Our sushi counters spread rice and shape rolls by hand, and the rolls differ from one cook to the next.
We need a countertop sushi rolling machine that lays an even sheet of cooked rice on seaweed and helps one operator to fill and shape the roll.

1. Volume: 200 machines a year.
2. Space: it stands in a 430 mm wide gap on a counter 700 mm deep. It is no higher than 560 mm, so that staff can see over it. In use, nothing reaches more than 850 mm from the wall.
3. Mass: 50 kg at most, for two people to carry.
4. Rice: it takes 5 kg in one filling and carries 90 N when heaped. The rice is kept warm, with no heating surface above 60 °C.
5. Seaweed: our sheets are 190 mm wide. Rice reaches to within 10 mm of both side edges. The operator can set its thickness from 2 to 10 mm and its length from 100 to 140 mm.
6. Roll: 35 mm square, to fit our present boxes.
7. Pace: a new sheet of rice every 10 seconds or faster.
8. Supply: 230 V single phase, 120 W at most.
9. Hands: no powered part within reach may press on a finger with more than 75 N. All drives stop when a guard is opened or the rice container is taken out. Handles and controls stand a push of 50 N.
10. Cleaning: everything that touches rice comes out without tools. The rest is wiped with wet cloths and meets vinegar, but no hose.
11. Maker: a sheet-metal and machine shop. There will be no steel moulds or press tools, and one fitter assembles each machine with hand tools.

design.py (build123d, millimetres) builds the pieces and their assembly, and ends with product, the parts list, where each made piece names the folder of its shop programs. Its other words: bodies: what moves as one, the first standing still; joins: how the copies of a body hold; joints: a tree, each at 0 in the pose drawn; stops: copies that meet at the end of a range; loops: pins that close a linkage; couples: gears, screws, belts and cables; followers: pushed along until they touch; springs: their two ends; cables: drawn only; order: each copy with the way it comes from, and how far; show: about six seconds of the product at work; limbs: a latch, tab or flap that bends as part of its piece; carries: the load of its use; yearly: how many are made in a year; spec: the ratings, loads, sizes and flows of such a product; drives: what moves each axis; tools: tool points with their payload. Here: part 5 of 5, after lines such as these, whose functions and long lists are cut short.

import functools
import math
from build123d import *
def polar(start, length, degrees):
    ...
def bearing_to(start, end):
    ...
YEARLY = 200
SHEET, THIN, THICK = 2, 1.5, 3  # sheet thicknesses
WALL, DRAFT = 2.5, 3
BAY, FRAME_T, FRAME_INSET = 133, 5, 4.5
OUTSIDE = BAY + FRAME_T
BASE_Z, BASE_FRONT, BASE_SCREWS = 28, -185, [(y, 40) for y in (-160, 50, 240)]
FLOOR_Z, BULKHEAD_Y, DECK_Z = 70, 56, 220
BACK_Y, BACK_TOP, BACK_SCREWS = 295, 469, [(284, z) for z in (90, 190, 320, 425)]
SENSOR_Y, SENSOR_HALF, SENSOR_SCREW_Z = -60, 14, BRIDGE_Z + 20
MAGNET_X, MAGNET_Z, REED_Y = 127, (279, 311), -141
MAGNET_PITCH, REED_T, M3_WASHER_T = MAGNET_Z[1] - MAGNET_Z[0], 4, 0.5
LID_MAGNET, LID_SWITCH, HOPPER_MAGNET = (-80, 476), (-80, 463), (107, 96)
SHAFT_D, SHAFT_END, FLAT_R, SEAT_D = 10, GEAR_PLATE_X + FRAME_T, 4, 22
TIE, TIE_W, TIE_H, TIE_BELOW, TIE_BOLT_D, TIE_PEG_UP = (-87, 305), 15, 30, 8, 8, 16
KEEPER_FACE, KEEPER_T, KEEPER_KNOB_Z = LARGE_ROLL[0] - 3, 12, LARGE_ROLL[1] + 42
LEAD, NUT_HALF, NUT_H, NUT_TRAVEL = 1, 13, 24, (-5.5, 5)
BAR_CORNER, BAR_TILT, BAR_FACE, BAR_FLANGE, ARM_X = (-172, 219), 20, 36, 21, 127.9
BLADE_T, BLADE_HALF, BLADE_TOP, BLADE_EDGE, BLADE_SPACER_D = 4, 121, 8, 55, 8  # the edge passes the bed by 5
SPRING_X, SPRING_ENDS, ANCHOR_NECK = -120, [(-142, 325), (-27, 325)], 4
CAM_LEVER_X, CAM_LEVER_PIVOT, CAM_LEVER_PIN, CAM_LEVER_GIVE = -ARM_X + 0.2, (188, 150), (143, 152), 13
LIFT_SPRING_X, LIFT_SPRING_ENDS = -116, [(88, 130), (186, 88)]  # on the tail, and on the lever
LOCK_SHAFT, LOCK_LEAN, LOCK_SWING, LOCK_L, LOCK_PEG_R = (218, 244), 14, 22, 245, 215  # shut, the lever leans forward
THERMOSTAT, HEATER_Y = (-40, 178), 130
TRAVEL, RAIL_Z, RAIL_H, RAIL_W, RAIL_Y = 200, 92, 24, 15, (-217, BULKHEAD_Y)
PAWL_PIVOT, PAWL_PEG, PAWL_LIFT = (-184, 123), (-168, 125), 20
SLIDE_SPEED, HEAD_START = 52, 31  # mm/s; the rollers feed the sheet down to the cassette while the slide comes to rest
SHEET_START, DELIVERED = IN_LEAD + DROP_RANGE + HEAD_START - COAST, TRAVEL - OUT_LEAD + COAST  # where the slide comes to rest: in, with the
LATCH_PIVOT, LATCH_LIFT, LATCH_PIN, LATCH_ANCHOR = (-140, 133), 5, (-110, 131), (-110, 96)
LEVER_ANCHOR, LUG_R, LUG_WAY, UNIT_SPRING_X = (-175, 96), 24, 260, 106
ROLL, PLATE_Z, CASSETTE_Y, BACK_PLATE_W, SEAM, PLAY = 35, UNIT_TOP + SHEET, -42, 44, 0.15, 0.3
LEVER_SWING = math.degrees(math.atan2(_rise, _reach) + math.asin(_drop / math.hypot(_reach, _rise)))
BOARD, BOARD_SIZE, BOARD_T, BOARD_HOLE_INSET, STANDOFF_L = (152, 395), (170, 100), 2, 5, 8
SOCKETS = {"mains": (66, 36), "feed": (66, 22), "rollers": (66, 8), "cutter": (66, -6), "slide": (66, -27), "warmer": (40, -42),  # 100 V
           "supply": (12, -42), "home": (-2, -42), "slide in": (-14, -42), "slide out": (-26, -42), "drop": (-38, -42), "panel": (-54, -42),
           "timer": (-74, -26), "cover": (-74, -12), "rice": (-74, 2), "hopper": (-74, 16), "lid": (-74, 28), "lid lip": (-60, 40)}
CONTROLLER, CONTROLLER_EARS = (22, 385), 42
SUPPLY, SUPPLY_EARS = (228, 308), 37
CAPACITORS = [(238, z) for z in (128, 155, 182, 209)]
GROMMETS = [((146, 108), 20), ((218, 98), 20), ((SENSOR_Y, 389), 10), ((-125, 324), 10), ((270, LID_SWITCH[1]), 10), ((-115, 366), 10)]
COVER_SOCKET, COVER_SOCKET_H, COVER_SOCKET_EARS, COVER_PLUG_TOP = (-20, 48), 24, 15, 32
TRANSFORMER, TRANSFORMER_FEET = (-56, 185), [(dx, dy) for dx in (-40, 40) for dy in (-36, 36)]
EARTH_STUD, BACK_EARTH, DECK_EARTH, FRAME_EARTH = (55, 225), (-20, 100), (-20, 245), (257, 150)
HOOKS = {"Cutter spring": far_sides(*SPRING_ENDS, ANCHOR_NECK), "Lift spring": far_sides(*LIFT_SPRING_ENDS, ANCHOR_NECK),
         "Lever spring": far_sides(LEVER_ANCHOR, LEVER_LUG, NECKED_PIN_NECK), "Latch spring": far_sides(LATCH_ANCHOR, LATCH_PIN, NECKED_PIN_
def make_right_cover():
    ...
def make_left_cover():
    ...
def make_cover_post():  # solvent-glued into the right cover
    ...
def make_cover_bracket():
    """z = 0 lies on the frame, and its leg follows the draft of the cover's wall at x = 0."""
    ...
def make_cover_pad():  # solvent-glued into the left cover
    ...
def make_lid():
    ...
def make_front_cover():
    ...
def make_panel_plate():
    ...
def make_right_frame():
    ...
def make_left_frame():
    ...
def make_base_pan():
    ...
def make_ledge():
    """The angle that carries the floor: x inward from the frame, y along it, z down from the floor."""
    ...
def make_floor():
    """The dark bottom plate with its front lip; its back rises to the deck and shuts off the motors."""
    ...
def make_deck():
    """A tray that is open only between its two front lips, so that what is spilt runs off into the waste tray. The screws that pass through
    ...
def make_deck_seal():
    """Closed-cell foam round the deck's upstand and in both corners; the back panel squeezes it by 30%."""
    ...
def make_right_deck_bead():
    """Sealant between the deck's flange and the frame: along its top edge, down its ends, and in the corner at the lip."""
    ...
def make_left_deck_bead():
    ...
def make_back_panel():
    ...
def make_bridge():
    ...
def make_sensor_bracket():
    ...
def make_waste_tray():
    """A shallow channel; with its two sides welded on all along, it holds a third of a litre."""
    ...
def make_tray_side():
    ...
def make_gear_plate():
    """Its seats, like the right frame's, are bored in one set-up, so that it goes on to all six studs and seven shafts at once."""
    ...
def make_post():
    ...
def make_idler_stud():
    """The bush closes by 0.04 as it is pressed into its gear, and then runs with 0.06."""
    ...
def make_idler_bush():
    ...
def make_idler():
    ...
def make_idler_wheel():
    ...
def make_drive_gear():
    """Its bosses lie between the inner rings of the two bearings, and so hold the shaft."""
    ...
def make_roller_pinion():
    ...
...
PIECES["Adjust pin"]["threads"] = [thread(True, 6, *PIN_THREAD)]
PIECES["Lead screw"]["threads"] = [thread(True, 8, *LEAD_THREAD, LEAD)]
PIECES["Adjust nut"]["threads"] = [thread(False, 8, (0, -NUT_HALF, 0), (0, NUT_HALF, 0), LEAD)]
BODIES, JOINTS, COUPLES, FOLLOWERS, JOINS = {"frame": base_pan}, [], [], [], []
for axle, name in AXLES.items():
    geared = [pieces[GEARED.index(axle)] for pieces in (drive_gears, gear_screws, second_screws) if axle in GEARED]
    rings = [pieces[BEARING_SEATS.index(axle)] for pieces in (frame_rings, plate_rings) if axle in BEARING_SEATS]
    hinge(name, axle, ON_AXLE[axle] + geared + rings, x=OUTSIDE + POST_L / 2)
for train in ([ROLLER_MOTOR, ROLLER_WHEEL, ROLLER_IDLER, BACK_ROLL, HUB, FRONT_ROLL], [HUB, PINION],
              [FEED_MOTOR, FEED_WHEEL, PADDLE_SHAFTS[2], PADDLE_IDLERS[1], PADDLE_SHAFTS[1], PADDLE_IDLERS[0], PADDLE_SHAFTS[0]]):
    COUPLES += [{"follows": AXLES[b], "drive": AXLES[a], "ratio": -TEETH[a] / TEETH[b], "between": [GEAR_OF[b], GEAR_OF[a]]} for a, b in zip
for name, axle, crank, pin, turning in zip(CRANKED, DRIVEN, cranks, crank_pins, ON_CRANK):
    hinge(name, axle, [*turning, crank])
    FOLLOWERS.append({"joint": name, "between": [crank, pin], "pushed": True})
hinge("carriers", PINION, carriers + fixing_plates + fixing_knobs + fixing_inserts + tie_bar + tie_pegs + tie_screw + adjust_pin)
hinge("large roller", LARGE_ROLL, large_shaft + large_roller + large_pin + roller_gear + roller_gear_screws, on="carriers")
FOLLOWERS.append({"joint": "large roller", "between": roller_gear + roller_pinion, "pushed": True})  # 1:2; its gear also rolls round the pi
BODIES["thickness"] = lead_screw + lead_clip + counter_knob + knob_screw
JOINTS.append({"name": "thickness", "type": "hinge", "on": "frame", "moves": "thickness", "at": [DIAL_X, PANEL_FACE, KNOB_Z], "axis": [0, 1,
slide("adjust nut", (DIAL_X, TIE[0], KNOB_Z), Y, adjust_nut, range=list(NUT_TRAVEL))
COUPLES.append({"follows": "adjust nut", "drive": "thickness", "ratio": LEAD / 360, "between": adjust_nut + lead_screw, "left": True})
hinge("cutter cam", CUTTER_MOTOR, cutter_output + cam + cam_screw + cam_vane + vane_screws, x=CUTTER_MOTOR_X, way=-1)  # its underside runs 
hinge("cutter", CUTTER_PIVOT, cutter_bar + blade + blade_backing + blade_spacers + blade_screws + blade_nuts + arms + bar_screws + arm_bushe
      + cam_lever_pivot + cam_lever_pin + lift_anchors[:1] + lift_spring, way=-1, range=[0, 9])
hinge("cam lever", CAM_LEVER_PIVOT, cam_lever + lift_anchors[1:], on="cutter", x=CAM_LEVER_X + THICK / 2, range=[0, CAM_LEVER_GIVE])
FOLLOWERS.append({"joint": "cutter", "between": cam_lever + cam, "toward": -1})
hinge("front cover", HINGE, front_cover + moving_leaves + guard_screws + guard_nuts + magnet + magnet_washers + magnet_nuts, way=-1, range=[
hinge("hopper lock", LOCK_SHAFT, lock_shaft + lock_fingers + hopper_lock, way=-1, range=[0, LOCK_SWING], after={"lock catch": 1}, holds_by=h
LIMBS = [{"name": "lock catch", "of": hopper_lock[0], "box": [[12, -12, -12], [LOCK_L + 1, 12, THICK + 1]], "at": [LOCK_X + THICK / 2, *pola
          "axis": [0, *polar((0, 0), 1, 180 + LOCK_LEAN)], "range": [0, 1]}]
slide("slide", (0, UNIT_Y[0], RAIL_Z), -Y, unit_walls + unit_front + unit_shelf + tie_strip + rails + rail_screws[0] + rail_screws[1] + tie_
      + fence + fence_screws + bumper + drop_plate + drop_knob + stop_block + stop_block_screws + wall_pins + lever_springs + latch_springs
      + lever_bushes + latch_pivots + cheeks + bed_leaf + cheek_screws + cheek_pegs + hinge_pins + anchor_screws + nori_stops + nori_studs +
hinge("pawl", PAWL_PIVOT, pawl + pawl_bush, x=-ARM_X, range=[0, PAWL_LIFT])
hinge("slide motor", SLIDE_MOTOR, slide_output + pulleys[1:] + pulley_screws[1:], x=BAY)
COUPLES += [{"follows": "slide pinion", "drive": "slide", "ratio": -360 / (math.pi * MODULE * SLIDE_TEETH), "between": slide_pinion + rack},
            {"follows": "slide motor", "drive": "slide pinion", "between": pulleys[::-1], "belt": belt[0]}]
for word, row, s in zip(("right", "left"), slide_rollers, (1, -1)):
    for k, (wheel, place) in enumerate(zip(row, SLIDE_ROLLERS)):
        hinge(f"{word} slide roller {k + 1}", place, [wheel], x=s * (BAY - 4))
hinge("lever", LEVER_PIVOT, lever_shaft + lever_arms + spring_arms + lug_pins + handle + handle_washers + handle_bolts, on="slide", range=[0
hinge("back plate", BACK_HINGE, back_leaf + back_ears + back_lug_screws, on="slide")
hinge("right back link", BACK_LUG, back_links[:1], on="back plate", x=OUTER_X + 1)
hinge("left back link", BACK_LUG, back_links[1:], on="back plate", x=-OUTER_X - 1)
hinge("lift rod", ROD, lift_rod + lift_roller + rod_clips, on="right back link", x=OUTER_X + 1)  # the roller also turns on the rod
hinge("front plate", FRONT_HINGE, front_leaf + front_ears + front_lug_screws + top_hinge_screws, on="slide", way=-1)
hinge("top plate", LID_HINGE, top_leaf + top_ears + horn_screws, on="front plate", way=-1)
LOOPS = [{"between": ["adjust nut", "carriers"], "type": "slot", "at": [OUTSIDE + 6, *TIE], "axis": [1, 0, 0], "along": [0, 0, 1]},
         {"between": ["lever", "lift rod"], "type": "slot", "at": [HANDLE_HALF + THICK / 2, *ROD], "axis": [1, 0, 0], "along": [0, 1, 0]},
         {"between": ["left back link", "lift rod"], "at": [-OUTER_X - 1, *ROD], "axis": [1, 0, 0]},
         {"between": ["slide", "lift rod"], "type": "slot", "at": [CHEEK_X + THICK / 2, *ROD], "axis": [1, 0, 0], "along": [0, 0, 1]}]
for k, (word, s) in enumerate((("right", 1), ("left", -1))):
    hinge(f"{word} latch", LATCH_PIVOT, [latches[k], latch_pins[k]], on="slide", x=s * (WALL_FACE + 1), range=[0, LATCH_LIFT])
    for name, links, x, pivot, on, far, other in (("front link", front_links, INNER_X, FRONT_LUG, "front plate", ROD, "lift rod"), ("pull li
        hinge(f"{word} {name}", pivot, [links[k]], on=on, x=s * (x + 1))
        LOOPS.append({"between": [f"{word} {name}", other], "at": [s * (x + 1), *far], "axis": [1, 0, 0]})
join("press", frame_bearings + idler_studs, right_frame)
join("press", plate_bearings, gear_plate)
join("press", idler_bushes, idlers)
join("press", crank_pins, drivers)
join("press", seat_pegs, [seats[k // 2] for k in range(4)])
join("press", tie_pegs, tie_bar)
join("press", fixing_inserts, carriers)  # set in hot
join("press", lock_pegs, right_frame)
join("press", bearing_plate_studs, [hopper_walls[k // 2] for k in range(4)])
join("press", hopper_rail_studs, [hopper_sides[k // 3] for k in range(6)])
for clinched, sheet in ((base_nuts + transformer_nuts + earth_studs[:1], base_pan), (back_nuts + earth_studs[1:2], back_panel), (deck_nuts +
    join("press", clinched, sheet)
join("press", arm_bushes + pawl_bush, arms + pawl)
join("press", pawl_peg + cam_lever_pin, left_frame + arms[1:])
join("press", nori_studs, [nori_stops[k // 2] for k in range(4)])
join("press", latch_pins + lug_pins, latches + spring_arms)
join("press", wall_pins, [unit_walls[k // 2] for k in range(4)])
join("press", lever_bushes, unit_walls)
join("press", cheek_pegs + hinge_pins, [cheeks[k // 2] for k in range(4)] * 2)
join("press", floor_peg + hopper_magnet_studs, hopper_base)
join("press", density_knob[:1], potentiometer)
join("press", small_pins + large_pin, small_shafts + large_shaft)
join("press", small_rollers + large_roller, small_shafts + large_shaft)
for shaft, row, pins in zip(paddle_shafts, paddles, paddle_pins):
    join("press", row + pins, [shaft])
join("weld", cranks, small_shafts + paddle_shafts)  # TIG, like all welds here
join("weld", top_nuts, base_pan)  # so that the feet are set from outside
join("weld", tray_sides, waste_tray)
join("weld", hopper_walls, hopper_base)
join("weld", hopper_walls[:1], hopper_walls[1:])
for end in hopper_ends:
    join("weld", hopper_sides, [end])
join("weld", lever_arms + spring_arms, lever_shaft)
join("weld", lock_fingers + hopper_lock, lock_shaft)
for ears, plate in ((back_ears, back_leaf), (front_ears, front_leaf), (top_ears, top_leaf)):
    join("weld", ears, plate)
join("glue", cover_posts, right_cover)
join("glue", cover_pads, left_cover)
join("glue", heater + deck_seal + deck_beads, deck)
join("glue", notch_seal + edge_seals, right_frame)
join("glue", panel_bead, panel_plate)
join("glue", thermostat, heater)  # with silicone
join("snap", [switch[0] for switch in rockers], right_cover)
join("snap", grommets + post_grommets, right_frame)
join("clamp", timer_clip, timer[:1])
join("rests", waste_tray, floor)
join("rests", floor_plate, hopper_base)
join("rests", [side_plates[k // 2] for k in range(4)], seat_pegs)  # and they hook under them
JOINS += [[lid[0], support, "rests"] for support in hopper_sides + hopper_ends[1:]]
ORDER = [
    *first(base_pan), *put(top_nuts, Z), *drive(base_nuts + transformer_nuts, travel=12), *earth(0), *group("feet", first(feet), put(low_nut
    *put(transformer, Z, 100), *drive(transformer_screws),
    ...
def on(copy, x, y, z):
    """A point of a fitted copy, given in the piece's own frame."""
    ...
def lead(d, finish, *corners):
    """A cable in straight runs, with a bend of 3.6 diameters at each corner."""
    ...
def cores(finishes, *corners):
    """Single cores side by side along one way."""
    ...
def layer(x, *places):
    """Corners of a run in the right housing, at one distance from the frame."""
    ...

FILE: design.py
def down_to(x, place, face):
    return [(x, *place), (face, *place)]


BOARD_FACE, CAPACITOR_TOP, CONTROLLER_TOP, SUPPLY_TOP = (OUTSIDE + h for h in (STANDOFF_L + BOARD_T, 27, 62, 28))
socket = lambda name: (BOARD[0] + SOCKETS[name][0], BOARD[1] + SOCKETS[name][1])

motor_way, mains_way = (lambda degrees, place=place: polar(place, 5, degrees) for place, _ in GROMMETS[:2])


def to_board(x, name, z, aside=0):
    """From a run at height z up to a socket of the relay board."""
    y, top = socket(name)
    return [(x, y + aside, z), *down_to(x, (y + aside, top), BOARD_FACE)]


def to_cover_socket(k, degrees, *places):
    """From the grommet along the frame's foot to way k of the right cover's connector."""
    x, (y, z) = OUTSIDE + 9 + 2.4 * k, COVER_SOCKET
    return layer(x, mains_way(degrees), *places, (190 + 7 * k, z), (y + 12, z))


def from_cover_plug(k, x, *rest):
    """From way k of the plug in a loop, which lets the cover come off by 130 mm."""
    start = on(cover_plug[0], 4 - 8 * (k % 2), 7 * (k // 2 - 1), COVER_PLUG_TOP)
    return [start, *layer(x, start[1:], (25, 62), (20, 108)), *rest]


def to_power_switch(k):
    x, tab_ = 178 + 3 * k, on(rockers[2][0], *ROCKER_TABS[k], -28)
    return from_cover_plug(k, x, *layer(x, (-85, tab_[2]), tab_[1:]), tab_)


def motor_lead(motor, flange, x, degrees, out, k):
    """From the motor's shell through the grommet to its capacitor."""
    middle, way = on(motor[0], GEARHEADS[flange][0], 0, 0)[1:], motor_way(degrees)
    shell = polar(middle, (flange - 1) / 2, bearing_to(middle, way))
    return lead(4.4, "black", (x, *shell), (x, *way), (out, *way), *down_to(out, (CAPACITORS[k][0] + 13, CAPACITORS[k][1]), CAPACITOR_TOP))


def capacitor_lead(k, x, *rest):
    y, z = CAPACITORS[k][0] + 31, CAPACITORS[k][1]
    return lead(4, "black", (CAPACITOR_TOP, y, z), (x, y, z), *rest)


LIVE_PIN, NEUTRAL_PIN, EARTH_PIN = (on(inlet[0], *pin, -26) for pin in INLET_PINS)
EARTH_ENDS, EARTH_TAPS = ([on(terminal, *point) for terminal in earth_terminals] for point in ((16, 0, 2.2), (12, 0, 4.4)))
BREAKER_IN, BREAKER_OUT = (on(protector[0], 0, v, -SHEET - 32) for v in (-6, 6))
COIL_X, HEATER_Z, THERMOSTAT_Z = TRANSFORMER[0] + 31, DECK_Z - SHEET - 1.5, DECK_Z - SHEET - 12.5
HOLD_TABS = [on(rockers[0][0], *ROCKER_TABS[k], -28) for k in (0, 2)]
WARMER_IN, WARMER_OUT = on(rockers[1][0], *ROCKER_TABS[2], -28), on(rockers[1][0], *ROCKER_TABS[0], -28)
WARMER_WAY, WARMER_Y = to_cover_socket(4, 0)[-1], socket("warmer")[0]
START_END, STOP_END, POT_END, TIMER_END = on(start_button[0], 0, 0, -28), on(stop_button[0], 0, 0, -28), on(potentiometer[0], 0, 0, -WALL - 13), on(timer[0], 0, 0, -50)
HOME_END, OUT_END, IN_END, DROP_END = (on(sensor, 0, 0, 38) for sensor in home_sensor + slide_sensors + drop_sensor)
LID_END, LIP_END = (LID_SWITCH[0] + MAGNET_PITCH / 2 + 5, BACK_Y - SHEET - REED_T / 2, LID_SWITCH[1]), on(lip_switch[0], 5, 0, REED_T / 2)

# Rails: 230 V 0.6 A from the inlet, through the 1 A breaker and the two-pole power switch to the transformer; earth goes to a stud of its own in the base pan, and on to back panel, deck and right frame.
#   100 V 1.3 A from the transformer to the power supply's terminals and on to the relay board. There, ahead of K1, a break contact of K2 feeds warmer switch, thermostat and heater in series (0.3 A),
#   so that the warmer is off while the feed motor runs.
#   24 V 0.6 A from the power supply to the relay board, which makes its own 5 V.
# Drives, 100 V behind main relay K1, each by way of its run capacitor: feed motor (0.5 A) from K2 and the speed controller, which the density knob sets;
#   roller motor (0.4 A) from K3; cutter motor (0.2 A) from K4; slide motor (0.2 A) from K5 and K6, out and in. The brakes are friction pads and have no leads.
# The stop button and the guard switches of the front cover, the lid's back and lip, and the hopper lie in series with all relay coils; after a break, no drive runs until the start button or the cutter switch is worked anew.
# Inputs of the board: start button, cutter switch, length timer, rice sensor, cam sensor, drop sensor and two slide sensors. Its program goes in at the ISP header.
# The right cover unplugs: its 230 V and 100 V leads at the 6-way connector, its buttons at the board's only 6-pin header. These leads and the density knob's hang free.
#   The connector's ways: 0 neutral and 1 live from the inlet, 2 neutral and 3 live to the transformer, 4 to the warmer switch and 5 from it.
# The runs are bundled with cable ties, which are not drawn
CABLES = [
    lead(2, "green-yellow", EARTH_PIN, (EARTH_PIN[0], 256, EARTH_PIN[2]), (EARTH_STUD[0], 256, BASE_Z + SHEET + 2.2), EARTH_ENDS[0]),
    lead(2, "green-yellow", EARTH_TAPS[0], (*EARTH_TAPS[0][:2], 48), (BACK_EARTH[0], 262, 48), (*EARTH_ENDS[1][:2], 62), EARTH_ENDS[1]),
    lead(2, "green-yellow", EARTH_TAPS[1], (BACK_EARTH[0], 277, EARTH_TAPS[1][2]), (DECK_EARTH[0], 277, EARTH_ENDS[2][2]), EARTH_ENDS[2]),
    lead(2, "green-yellow", EARTH_TAPS[2], (*EARTH_TAPS[2][:2], 190), (*EARTH_ENDS[3][:2], 190), EARTH_ENDS[3]),
    lead(2, "brown", LIVE_PIN, (LIVE_PIN[0], 248, LIVE_PIN[2]), (BREAKER_IN[0], 248, BREAKER_IN[2]), BREAKER_IN),
    lead(2, "brown", BREAKER_OUT, (BREAKER_OUT[0], 238, BREAKER_OUT[2]), (70, *mains_way(240)), *to_cover_socket(1, 240)),
    lead(2, "blue", NEUTRAL_PIN, (NEUTRAL_PIN[0], 250, NEUTRAL_PIN[2]), (NEUTRAL_PIN[0], 236, NEUTRAL_PIN[2]), (115, *mains_way(300)), *to_cover_socket(0, 300)),
    lead(2, "blue", (COIL_X, 213, 62), (0, 213, 62), (55, *mains_way(180)), *to_cover_socket(2, 180)),
    lead(2, "brown", (COIL_X, 213, 84), (-15, 213, 84), (10, *mains_way(120)), *to_cover_socket(3, 120)),
    *[lead(2, finish, *to_power_switch(k)) for k, finish in enumerate(("blue", "brown", "blue", "brown"))],
    lead(4, "grey", (COIL_X, 218, 86), (0, 218, 86), (50, *GROMMETS[1][0]), (222, *GROMMETS[1][0]), (222, 204, 220), *down_to(222, (SUPPLY[0] - 24, SUPPLY[1] - 14), SUPPLY_TOP)),
    lead(4, "grey", *down_to(222, (SUPPLY[0] - 24, SUPPLY[1] - 8), SUPPLY_TOP)[::-1], *to_board(222, "mains", 345)),
    lead(3, "red", *down_to(181, (SUPPLY[0] - 24, SUPPLY[1] + 14), SUPPLY_TOP)[::-1], *to_board(181, "supply", SUPPLY[1] + 14)),
    # warmer
    lead(2, "red", *down_to(173, socket("warmer"), BOARD_FACE)[::-1], (173, WARMER_Y, 90), (WARMER_WAY[0], WARMER_Y, 90), (WARMER_WAY[0], WARMER_Y, WARMER_WAY[2]), WARMER_WAY),
    *[lead(2, "red", *from_cover_plug(k, tab_[0], (tab_[0], -100, tab_[2]), tab_)) for k, tab_ in ((4, WARMER_IN), (5, WARMER_OUT))],
    lead(2, "red", *to_cover_socket(5, 60, (240, 90))[::-1], (-4, *mains_way(60)), (-4, mains_way(60)[0], 170), (THERMOSTAT[0] + 4, THERMOSTAT[1], 185),
         (THERMOSTAT[0] + 4, THERMOSTAT[1], THERMOSTAT_Z)),
    lead(2, "red", (THERMOSTAT[0] - 4, THERMOSTAT[1], THERMOSTAT_Z), (THERMOSTAT[0] - 4, THERMOSTAT[1], 195), (-66, 184, 195), (-66, 184, HEATER_Z)),
    lead(2, "white", (2, 184, HEATER_Z), (2, 184, 150), (-12, 240, 125), (-12, 240, 70), (-12, 221, 70), (COIL_X, 221, 70)),
    # motors
    motor_lead(slide_motor, 60, 60, 208, 204, 0), motor_lead(cutter_motor, 60, -8, 280, 199, 1), motor_lead(roller_motor, 70, 45, 130, 209, 2), motor_lead(feed_motor, 70, 45, 58, 197, 3),
    *[capacitor_lead(k, x, *to_board(x, name, CAPACITORS[k][1] + 35)) for k, (x, name) in enumerate(((181, "slide"), (186, "cutter"), (191, "rollers")))],
    capacitor_lead(3, 216, (216, 245, 232), *down_to(216, (CONTROLLER[0] + 15, CONTROLLER[1] - 20), CONTROLLER_TOP)),
    lead(4, "grey", *down_to(216, socket("feed"), BOARD_FACE)[::-1], *down_to(216, (CONTROLLER[0], socket("feed")[1]), CONTROLLER_TOP)),
    # controls and sensors
    *cores(("orange", "yellow", "violet"), POT_END, (POT_END[0], -115, POT_END[2]), (213, -115, POT_END[2]), (213, -75, POT_END[2]), (213, CONTROLLER[0] - 15, 290), *down_to(213, (CONTROLLER[0] - 15, CONTROLLER[1] - 20), CONTROLLER_TOP)),
    *cores(("red", "orange", "white", "black"), TIMER_END, *to_board(TIMER_END[0], "timer", TIMER_END[2])),
    *cores(("green", "white"), START_END, (START_END[0], START_END[1] + 13, START_END[2] - 13), *layer(186, (-85, START_END[2] - 13), (-20, 190)), *to_board(186, "panel", 190)),
    *cores(("red", "white"), STOP_END, (STOP_END[0], -150, STOP_END[2]), *layer(190, (-125, STOP_END[2] - 1), (-80, STOP_END[2] - 1), (-15, 184)), *to_board(190, "panel", 184, -5)),
    *[lead(1.6, finish, tab_, (tab_[0], -150, tab_[2]), (190, -110, z), *to_board(190, "panel", z, aside))
      for finish, tab_, z, aside in zip(("yellow", "white"), HOLD_TABS, (72, 69), (4, 6))],
    lead(3, "black", OUT_END, (203, *OUT_END[1:]), (203, -70, 100), *to_board(203, "slide out", 178)),
    lead(3, "black", IN_END, (195, *IN_END[1:]), *to_board(195, "slide in", 170)),
    lead(3, "black", DROP_END, (199, *DROP_END[1:]), *to_board(199, "drop", 186)),
    lead(3, "black", HOME_END, (-66, *HOME_END[1:]), (-66, 136, HOME_END[2]), (-66, 136, 125), (-30, 136, 125), (10, *motor_way(350)), (172, *motor_way(350)), (172, 175, 118), *to_board(172, "home", 200)),
    lead(2.5, "black", on(reed[0], 0, 0, REED_T), (118, REED_Y, MAGNET_MIDDLE), (118, *GROMMETS[3][0]), (174, *GROMMETS[3][0]), (174, 58, GROMMETS[3][0][1]), (174, 58, socket("cover")[1]), *down_to(174, socket("cover"), BOARD_FACE)),
    lead(2.5, "black", LID_END, (100, *LID_END[1:]), (118, *GROMMETS[4][0]), (178, *GROMMETS[4][0]), *to_board(178, "lid", LID_SWITCH[1])),
    lead(2.5, "black", LIP_END, (LIP_END[0], GROMMETS[5][0][0], LIP_END[2]), (90, *GROMMETS[5][0]), *layer(221, GROMMETS[5][0], (-50, 402)), *to_board(221, "lid lip", 402)),
    lead(2.5, "black", on(hopper_switch[0], 0, 0, REED_T), (*HOPPER_MAGNET, 204), (22, GROMMETS[0][0][0], 204), (22, *GROMMETS[0][0]),
         *layer(212, GROMMETS[0][0], (60, 240), (60, socket("hopper")[1])), *down_to(212, socket("hopper"), BOARD_FACE)),
    lead(3, "black", (SENSOR_HALF, *GROMMETS[2][0]), (207, *GROMMETS[2][0]), *down_to(207, socket("rice"), BOARD_FACE)),
]


def copies(piece, shape):
    return [place * shape for place in PLACES[piece]]


if __name__ == "__main__":
    assembly = Compound(children=[
        *copies("Base pan", make_base_pan()),  # Base pan
        *copies("Floor", make_floor()),  # Floor
        *copies("Deck", make_deck()),  # Deck
        *copies("Deck seal", make_deck_seal()),  # Deck seal
        *copies("Right deck bead", make_right_deck_bead()),  # Right deck bead
        *copies("Left deck bead", make_left_deck_bead()),  # Left deck bead
        *copies("Notch seal", make_notch_seal()),  # Notch seal
        *copies("Front seal", make_front_seal()),  # Front seal
        *copies("Rear seal", make_rear_seal()),  # Rear seal
        *copies("Front lap seal", make_front_lap_seal()),  # Front lap seal
        *copies("Rear lap seal", make_rear_lap_seal()),  # Rear lap seal
        *copies("Panel bead", make_panel_bead()),  # Panel bead
        *copies("Back panel", make_back_panel()),  # Back panel
        *copies("Bridge", make_bridge()),  # Bridge
        *copies("Right frame", make_right_frame()),  # Right frame
        *copies("Left frame", make_left_frame()),  # Left frame
        *copies("Foot", make_foot()),  # Foot
        *copies("Nut M10", make_nut(10, 16, 8.4)),  # Nut M10
        *copies("Ledge", make_ledge()),  # Ledge
        *copies("Screw M4x10", make_button_screw(4, 10)),  # Screw M4x10
        *copies("Clinch nut M4", make_clinch_nut()),  # Clinch nut M4
        *copies("Screw M4x8", make_button_screw(4, 8)),  # Screw M4x8
        *copies("Screw M4x6", make_button_screw(4, 6)),  # Screw M4x6
        *copies("Waste tray", make_waste_tray()),  # Waste tray
        *copies("Tray side", make_tray_side()),  # Tray side
        *copies("Gear plate", make_gear_plate()),  # Gear plate
        *copies("Post", make_post()),  # Post
        *copies("Screw M4x30", make_button_screw(4, 30)),  # Screw M4x30

        *copies("Bearing", make_bearing_outer()),  # Bearing
        *copies("Bearing inner ring", make_bearing_inner()),  # Bearing inner ring
        *copies("Idler stud", make_idler_stud()),  # Idler stud
        *copies("Idler bush", make_idler_bush()),  # Idler bush
        *copies("Idler", make_idler()),  # Idler
        *copies("Idler wheel", make_idler_wheel()),  # Idler wheel
        *copies("Drive gear", make_drive_gear()),  # Drive gear
        *copies("Set screw M4x6", make_set_screw(4, 6)),  # Set screw M4x6
        *copies("Driver", make_driver()),  # Driver
        *copies("Paddle driver", make_paddle_driver()),  # Paddle driver
        *copies("Grooved pin 5x14", make_pin(5, 14)),  # Grooved pin 5x14
        *copies("Pinion shaft", make_pinion_shaft()),  # Pinion shaft
        *copies("Roller pinion", make_roller_pinion()),  # Roller pinion
        *copies("Slide shaft", make_slide_shaft()),  # Slide shaft
        *copies("Slide pinion", make_slide_pinion()),  # Slide pinion
        *copies("Pinion shroud", make_pinion_shroud()),  # Pinion shroud
        *copies("Screw M4x16", make_button_screw(4, 16)),  # Screw M4x16
        *copies("Pulley", make_pulley(SHAFT_D)),  # Pulley
        *copies("Motor pulley", make_pulley(8, CLUTCH_HUB, CLUTCH_SCREW)),  # Motor pulley
        *copies("Set screw M3x6", make_set_screw(3, 6)),  # Set screw M3x6
        *copies("Belt", make_belt()),  # Belt
        *copies("Roller motor", make_gearmotor(70)),  # Roller motor
        *copies("Feed motor", make_gearmotor(70)),  # Feed motor
        *copies("Slide motor", make_gearmotor(60)),  # Slide motor
        *copies("Cutter motor", make_gearmotor(60)),  # Cutter motor
        *copies("Roller motor shaft", make_motor_shaft(70)),  # Roller motor shaft
        *copies("Feed motor shaft", make_motor_shaft(70)),  # Feed motor shaft
        *copies("Slide motor shaft", make_motor_shaft(60)),  # Slide motor shaft
        *copies("Cutter motor shaft", make_motor_shaft(60)),  # Cutter motor shaft
        *copies("Screw M4x12", make_button_screw(4, 12)),  # Screw M4x12
        *copies("Motor bracket", make_motor_bracket()),  # Motor bracket
        *copies("Cam", make_cam()),  # Cam
        *copies("Cam vane", make_cam_vane()),  # Cam vane
        *copies("Proximity sensor", make_proximity_sensor()),  # Proximity sensor
        *copies("Sensor nut", make_nut(8, 13, 4)),  # Sensor nut
        *copies("Roller seat", make_roller_seat()),  # Roller seat
        *copies("Screw M4x40", make_button_screw(4, 40)),  # Screw M4x40
        *copies("Screw M4x35", make_button_screw(4, 35)),  # Screw M4x35
        *copies("Grooved pin 5x20", make_pin(5, 20)),  # Grooved pin 5x20
        *copies("Bed plate", make_bed_plate()),  # Bed plate
        *copies("Side plate", make_side_plate()),  # Side plate
        *copies("Crank", make_crank()),  # Crank
        *copies("Paddle crank", make_paddle_crank()),  # Paddle crank
        *copies("Small shaft", make_small_shaft()),  # Small shaft
        *copies("Small roller", make_small_roller()),  # Small roller
        *copies("Dowel 3x20", make_pin(3, 20)),  # Dowel 3x20
        *copies("Large shaft", make_large_shaft()),  # Large shaft
        *copies("Large roller", make_large_roller()),  # Large roller
        *copies("Dowel 4x28", make_pin(4, 28)),  # Dowel 4x28
        *copies("Roller gear", make_roller_gear()),  # Roller gear
        *copies("Carrier", make_carrier()),  # Carrier
        *copies("Fixing plate", make_fixing_plate()),  # Fixing plate
        *copies("Knob screw", make_knob_screw((4, -8, 0))),  # Knob screw
        *copies("Fixing knob", make_knob_screw((4, -KEEPER_T - 6, -KEEPER_T + 1), (3, -KEEPER_T + 1, 0))),  # Fixing knob
        *copies("Grooved pin 5x10", make_pin(5, 10)),  # Grooved pin 5x10
        *copies("Tie bar", make_tie_bar()),  # Tie bar
        *copies("Adjust pin", make_adjust_pin()),  # Adjust pin
        *copies("Tie bolt", make_shoulder_screw(6, 11, TIE_BOLT_D, PIN_SHANK, 13, 5.5)),  # Tie bolt
        *copies("Carrier stud", make_carrier_stud()),  # Carrier stud
        *copies("Screw M6x14", make_button_screw(6, 14)),  # Screw M6x14
        *copies("Adjust nut", make_adjust_nut()),  # Adjust nut
        *copies("Lead screw", make_lead_screw()),  # Lead screw
        *copies("E-clip", make_e_clip()),  # E-clip
        *copies("Screw bracket", make_screw_bracket()),  # Screw bracket
        *copies("Panel plate", make_panel_plate()),  # Panel plate
        *copies("Counter knob", make_counter_knob()),  # Counter knob
        *copies("Counter face", make_counter_face()),  # Counter face
        *copies("Counter base", make_counter_base()),  # Counter base
        *copies("Set screw M4x12", make_set_screw(4, 12)),  # Set screw M4x12
        *copies("Timer", make_timer()),  # Timer
        *copies("Timer dial", make_timer_dial()),  # Timer dial
        *copies("Timer cap", make_timer_cap()),  # Timer cap
        *copies("Timer clip", make_timer_clip()),  # Timer clip
        *copies("Cutter bar", make_cutter_bar()),  # Cutter bar
        *copies("Blade", make_blade()),  # Blade
        *copies("Blade backing", make_blade_backing()),  # Blade backing
        *copies("Blade spacer", make_ring(5.3, BLADE_SPACER_D, BLADE_T)),  # Blade spacer
        *copies("Screw M5x14", make_button_screw(5, 14)),  # Screw M5x14
        *copies("Cap nut M5", make_cap_nut(5, 8, 4)),  # Cap nut M5
        *copies("Right arm", make_right_arm()),  # Right arm
        *copies("Left arm", make_left_arm()),  # Left arm
        *copies("Pan screw M4x5", make_pan_screw(4, 5)),  # Pan screw M4x5
        *copies("Pan screw M4x4", make_pan_screw(4, 4)),  # Pan screw M4x4
        *copies("Arm bush", make_flanged_bush(8, 12, 7.5, 16, 2)),  # Arm bush
        *copies("Shoulder screw", make_shoulder_screw(6, 5, 8, 8, 13, 3.5)),  # Shoulder screw
        *copies("Long spring anchor", make_spring_anchor(BAY + SPRING_X)),  # Long spring anchor
        *copies("Short spring anchor", make_spring_anchor(ARM_X + SPRING_X)),  # Short spring anchor
        *copies("Cutter spring", make_cutter_spring()),  # Cutter spring
        *copies("Cam lever", make_cam_lever()),  # Cam lever
        *copies("Cam lever pivot", make_shoulder_screw(4, THICK, 5, 3.5, 9, 2)),  # Cam lever pivot
        *copies("Lift spring", make_lift_spring()),  # Lift spring
        *copies("Hopper base", make_hopper_base()),  # Hopper base
        *copies("Right hopper wall", make_right_hopper_wall()),  # Right hopper wall
        *copies("Left hopper wall", make_left_hopper_wall()),  # Left hopper wall
        *copies("Floor peg", make_pin(4, 8)),  # Floor peg
        *copies("Floor plate", make_floor_plate()),  # Floor plate
        *copies("Bearing plate", make_bearing_plate()),  # Bearing plate
        *copies("Stud M3x18", make_stud(3, 18)),  # Stud M3x18
        *copies("Cap nut M3", make_cap_nut(3, 5.5, 2.4)),  # Cap nut M3
        *copies("Outer paddle shaft", make_outer_paddle_shaft()),  # Outer paddle shaft
        *copies("Middle paddle shaft", make_middle_paddle_shaft()),  # Middle paddle shaft
        *copies("Paddle", make_paddle()),  # Paddle
        *copies("Dowel 3x28", make_pin(3, 28)),  # Dowel 3x28
        *copies("Right hopper side", make_right_hopper_side()),  # Right hopper side
        *copies("Left hopper side", make_left_hopper_side()),  # Left hopper side
        *copies("Hopper front", make_hopper_front()),  # Hopper front
        *copies("Hopper back", make_hopper_back()),  # Hopper back
        *copies("Hopper rail", make_hopper_rail()),  # Hopper rail
        *copies("Stud M3x8", make_stud(3, 8)),  # Stud M3x8
        *copies("Stud M3x10", make_stud(3, 10)),  # Stud M3x10
        *copies("Setting block", make_setting_block()),  # Setting block
        *copies("Hopper lock", make_hopper_lock()),  # Hopper lock
        *copies("Lock shaft", make_lock_shaft()),  # Lock shaft
        *copies("Lock finger", make_lock_finger()),  # Lock finger
        *copies("Lid", make_lid()),  # Lid
        *copies("Slide guide", make_slide_guide()),  # Slide guide
        *copies("Slide roller", make_slide_roller()),  # Slide roller
        *copies("Unit wall", make_unit_wall()),  # Unit wall
        *copies("Unit front", make_unit_front()),  # Unit front
        *copies("Unit shelf", make_unit_shelf()),  # Unit shelf
        *copies("Tie strip", make_tie_strip()),  # Tie strip
        *copies("Rail", make_rail()),  # Rail
        *copies("Screw M3x5", make_button_screw(3, 5)),  # Screw M3x5
        *copies("Rack", make_rack()),  # Rack
        *copies("Rack cover", make_rack_cover()),  # Rack cover
        *copies("Stop block", make_stop_block()),  # Stop block
        *copies("Pawl", make_pawl()),  # Pawl
        *copies("Drop plate", make_drop_plate()),  # Drop plate
        *copies("Screw M3x12", make_button_screw(3, 12)),  # Screw M3x12
        *copies("Fence", make_fence()),  # Fence
        *copies("Pan screw M3x4", make_pan_screw(3, 4)),  # Pan screw M3x4
        *copies("Bumper", make_bumper()),  # Bumper
        *copies("Lever bush", make_flanged_bush(8, 10, 3, 15, 1)),  # Lever bush
        *copies("Lever shaft", make_lever_shaft()),  # Lever shaft
        *copies("Lever arm", make_lever_arm()),  # Lever arm
        *copies("Handle", make_handle()),  # Handle
        *copies("Washer M6", make_ring(6.4, 12, 1.6)),  # Washer M6
        *copies("Bolt M6x16", make_hexagon_bolt(6, 16)),  # Bolt M6x16
        *copies("Latch", make_latch()),  # Latch
        *copies("Latch spring", make_latch_spring()),  # Latch spring
        *copies("Lever spring", make_lever_spring()),  # Lever spring
        *copies("Spring arm", make_spring_arm()),  # Spring arm
        *copies("Necked pin 4x12", make_necked_pin(12)),  # Necked pin 4x12
        *copies("Necked pin 4x14", make_necked_pin(14)),  # Necked pin 4x14
        *copies("Pivot screw", make_shoulder_screw(3, 2, 4, 2.5, 7, 1.3)),  # Pivot screw
        *copies("Cheek", make_cheek()),  # Cheek
        *copies("Bed leaf", make_bed_leaf()),  # Bed leaf
        *copies("Grooved pin 4x8", make_pin(4, 8)),  # Grooved pin 4x8
        *copies("Grooved pin 4x10", make_pin(4, 10)),  # Grooved pin 4x10
        *copies("Back leaf", make_back_leaf()),  # Back leaf
        *copies("Back ear", make_back_ear()),  # Back ear
        *copies("Front leaf", make_front_leaf()),  # Front leaf
        *copies("Top leaf", make_top_leaf()),  # Top leaf
        *copies("Front ear", make_front_ear()),  # Front ear
        *copies("Top ear", make_top_ear()),  # Top ear
        *copies("Lift link", make_lift_link()),  # Lift link
        *copies("Pull link", make_pull_link()),  # Pull link
        *copies("Lift rod", make_lift_rod()),  # Lift rod
        *copies("Lift roller", make_lift_roller()),  # Lift roller
        *copies("Nori stop", make_nori_stop()),  # Nori stop
        *copies("Stud M3x6", make_stud(3, 6)),  # Stud M3x6
        *copies("Front cover", make_front_cover()),  # Front cover
        *copies("Hinge", make_hinge_leaf(True)),  # Hinge
        *copies("Hinge flap", make_hinge_leaf(False)),  # Hinge flap
        *copies("Countersunk screw M3x8", make_countersunk_screw(3, 8)),  # Countersunk screw M3x8
        *copies("Nut M3", make_nut(3, 5.5, 2.4)),  # Nut M3
        *copies("Switch magnet", make_switch_magnet()),  # Switch magnet
        *copies("Washer M3", make_ring(3.2, 7, M3_WASHER_T)),  # Washer M3
        *copies("Lip magnet", make_lip_magnet()),  # Lip magnet
        *copies("Cover switch", make_reed_switch()),  # Cover switch
        *copies("Hopper magnet", make_reed_switch()),  # Hopper magnet
        *copies("Screw M3x8", make_button_screw(3, 8)),  # Screw M3x8
        *copies("Rice sensor", make_rice_sensor()),  # Rice sensor
        *copies("Sensor bracket", make_sensor_bracket()),  # Sensor bracket
        *copies("Transformer", make_transformer()),  # Transformer
        *copies("Stud M4x8", make_stud(4, 8)),  # Stud M4x8
        *copies("Earth terminal", make_ring_terminal()),  # Earth terminal
        *copies("Toothed washer", make_ring(4.3, 8, 0.5)),  # Toothed washer
        *copies("Nut M4", make_nut(4, 7, 3.2)),  # Nut M4
        *copies("Heater", make_heater()),  # Heater
        *copies("Thermostat", make_thermostat()),  # Thermostat
        *copies("Inlet", make_inlet()),  # Inlet
        *copies("Screw M3x6", make_button_screw(3, 6)),  # Screw M3x6
        *copies("Circuit protector", make_protector()),  # Circuit protector
        *copies("Protector cap", make_protector_cap()),  # Protector cap
        *copies("Standoff", make_standoff()),  # Standoff
        *copies("Relay board", make_relay_board()),  # Relay board
        *copies("Speed controller", make_speed_controller()),  # Speed controller
        *copies("Power supply", make_power_supply()),  # Power supply
        *copies("Capacitor", make_capacitor()),  # Capacitor
        *copies("Grommet", make_grommet(20)),  # Grommet
        *copies("Small grommet", make_grommet(10)),  # Small grommet
        *copies("Right cover", make_right_cover()),  # Right cover
        *copies("Left cover", make_left_cover()),  # Left cover
        *copies("Cover post", make_cover_post()),  # Cover post
        *copies("Cover pad", make_cover_pad()),  # Cover pad
        *copies("Cover bracket", make_cover_bracket()),  # Cover bracket
        *copies("Cover socket", make_cover_socket()),  # Cover socket
        *copies("Cover plug", make_cover_plug()),  # Cover plug
        *copies("Countersunk screw M3x14", make_countersunk_screw(3, 14)),  # Countersunk screw M3x14
        *copies("Insert M4x6", make_insert()),  # Insert M4x6
        *copies("Potentiometer", make_potentiometer()),  # Potentiometer
        *copies("Potentiometer nut", make_nut(10, 14, 2)),  # Potentiometer nut
        *copies("Density knob", make_density_knob()),  # Density knob
        *copies("Density knob cap", make_pin(16, 1.2)),  # Density knob cap
        *copies("Start button", make_button_body(22, 29)),  # Start button
        *copies("Start button cap", make_mushroom(40)),  # Start button cap
        *copies("Stop button", make_button_body(16, 22)),  # Stop button
        *copies("Stop button cap", make_mushroom(30)),  # Stop button cap
        *copies("Start button nut", make_nut(22, 26, 5)),  # Start button nut
        *copies("Stop button nut", make_nut(16, 20, 5)),  # Stop button nut
        *copies("Cutter switch", make_rocker_body()),  # Cutter switch
        *copies("Cutter rocker", make_rocker()),  # Cutter rocker
        *copies("Warmer switch", make_rocker_body()),  # Warmer switch
        *copies("Warmer rocker", make_rocker()),  # Warmer rocker
        *copies("Power switch", make_rocker_body()),  # Power switch
        *copies("Power rocker", make_rocker()),  # Power rocker
    ])

product = {
    "name": "Sushi roll robot",
    "yearly": YEARLY,
    "pieces": PIECES,
    "bodies": BODIES,
    "joins": JOINS,
    "joints": JOINTS,
    "couples": COUPLES,
    "loops": LOOPS,
    "followers": FOLLOWERS,
    "limbs": LIMBS,
    "springs": [{"copy": copy, "from": [fixed, [x, *HOOKS[name][0]]], "to": [moving, [x, *HOOKS[name][1]]]} for name, copy, x, fixed, moving in (
        ("Cutter spring", cutter_spring[0], SPRING_X, "frame", "cutter"), ("Lift spring", lift_spring[0], LIFT_SPRING_X, "cutter", "cam lever"),
        ("Lever spring", lever_springs[0], UNIT_SPRING_X, "slide", "lever"), ("Lever spring", lever_springs[1], -UNIT_SPRING_X, "slide", "lever"),
        ("Latch spring", latch_springs[0], UNIT_SPRING_X, "slide", "right latch"), ("Latch spring", latch_springs[1], -UNIT_SPRING_X, "slide", "left latch"))],

    "stops": [{"joint": "slide", "at": 0, "between": [rails[0], floor[0]]},
              {"joint": "slide", "at": TRAVEL, "between": [stop_block[0], pawl[0]]},
              *[{"joint": "pawl", "at": end, "between": [pawl[0], pawl_peg[0]]} for end in (0, PAWL_LIFT)],
              *[{"joint": "cam lever", "at": end, "between": cam_lever + cam_lever_pin} for end in (0, CAM_LEVER_GIVE)],
              {"joint": "hopper lock", "at": 0, "between": [lock_fingers[0], hopper_ends[1]]},
              {"joint": "hopper lock", "at": LOCK_SWING, "between": ["lock catch", lock_pegs[2]]},
              {"joint": "back plate", "at": 0, "between": [back_leaf[0], unit_shelf[0]]},
              *[{"joint": "lever", "at": end, "between": [lever_arms[0], unit_front[0]]} for end in (0, LEVER_SWING)],
              {"joint": "adjust nut", "at": NUT_TRAVEL[0], "between": [adjust_nut[0], lead_screw[0]]},
              {"joint": "adjust nut", "at": NUT_TRAVEL[1], "between": [adjust_nut[0], lead_clip[0]]},
              {"joint": "front cover", "at": 0, "between": [magnet[0], reed[0]]},
              {"joint": "front cover", "at": 91, "between": [front_cover[0], lid[0]]},
              *[{"joint": f"{word} latch", "at": 0, "between": [latches[k], cheek_pegs[2 * k]]} for k, word in enumerate(("right", "left"))],
              *[{"joint": f"{word} latch", "at": LATCH_LIFT, "between": [latch_pins[k], unit_walls[k]]} for k, word in enumerate(("right", "left"))]],
    # 1,250 rpm at the motors; gearheads pass 66 to 73% of 0.125 N m (15 W) and 0.05 N m (6 W). The slide's clutch slips at 60 N, give or take a fifth
    "drives": [{"joint": "feed", "by": feed_motor + feed_output, "rated": 5, "peak": 5, "speed": 100, "brake": False},
               {"joint": "rollers", "by": roller_motor + roller_output, "rated": 4.1, "peak": 5, "speed": 150, "brake": True},
               {"joint": "cutter cam", "by": cutter_motor + cutter_output, "rated": 2, "peak": 2.2, "speed": 125, "brake": True},
               {"joint": "slide", "by": slide_motor + slide_output, "rated": 48, "peak": 72, "speed": SLIDE_SPEED, "brake": True}],
    "tools": [{"on": bed_leaf[0], "at": [0, CASSETTE_Y, PLATE_Z], "payload_kg": 0.3}],
    "cables": CABLES,
    "order": ORDER,
    "show": [{"move": {"feed": -300, "cutter cam": 180, "slide": SHEET_START}, "seconds": 0.9},
             {"move": {"feed": -390, "rollers": -89}, "seconds": 0.5, "steady": True},  # the sheet's head start
             {"move": {"feed": -660, "rollers": -367, "slide": SHEET_START + 128 - HEAD_START}, "seconds": 1.5, "steady": True},  # 128 mm of rice, from the top plate to the top of the back wall
             {"move": {"cutter cam": 360}, "seconds": 0.5},
             {"move": {"slide": DELIVERED}, "seconds": 0.5},
             {"move": {"lever": LEVER_SWING}, "seconds": 0.9},
             {"move": {"lever": 0}, "seconds": 0.6},
             {"move": {"slide": 0}, "seconds": 1}],
    "carries": [{"on": floor_plate, "newtons": 90}],
    "spec": {"size": [380, 600, 500], "grams": 42000, "volts": 230, "watts": 120, "loads": [{"joint": "lever", "newtons": 50}], "hot": {heater[0]: 55}},
}
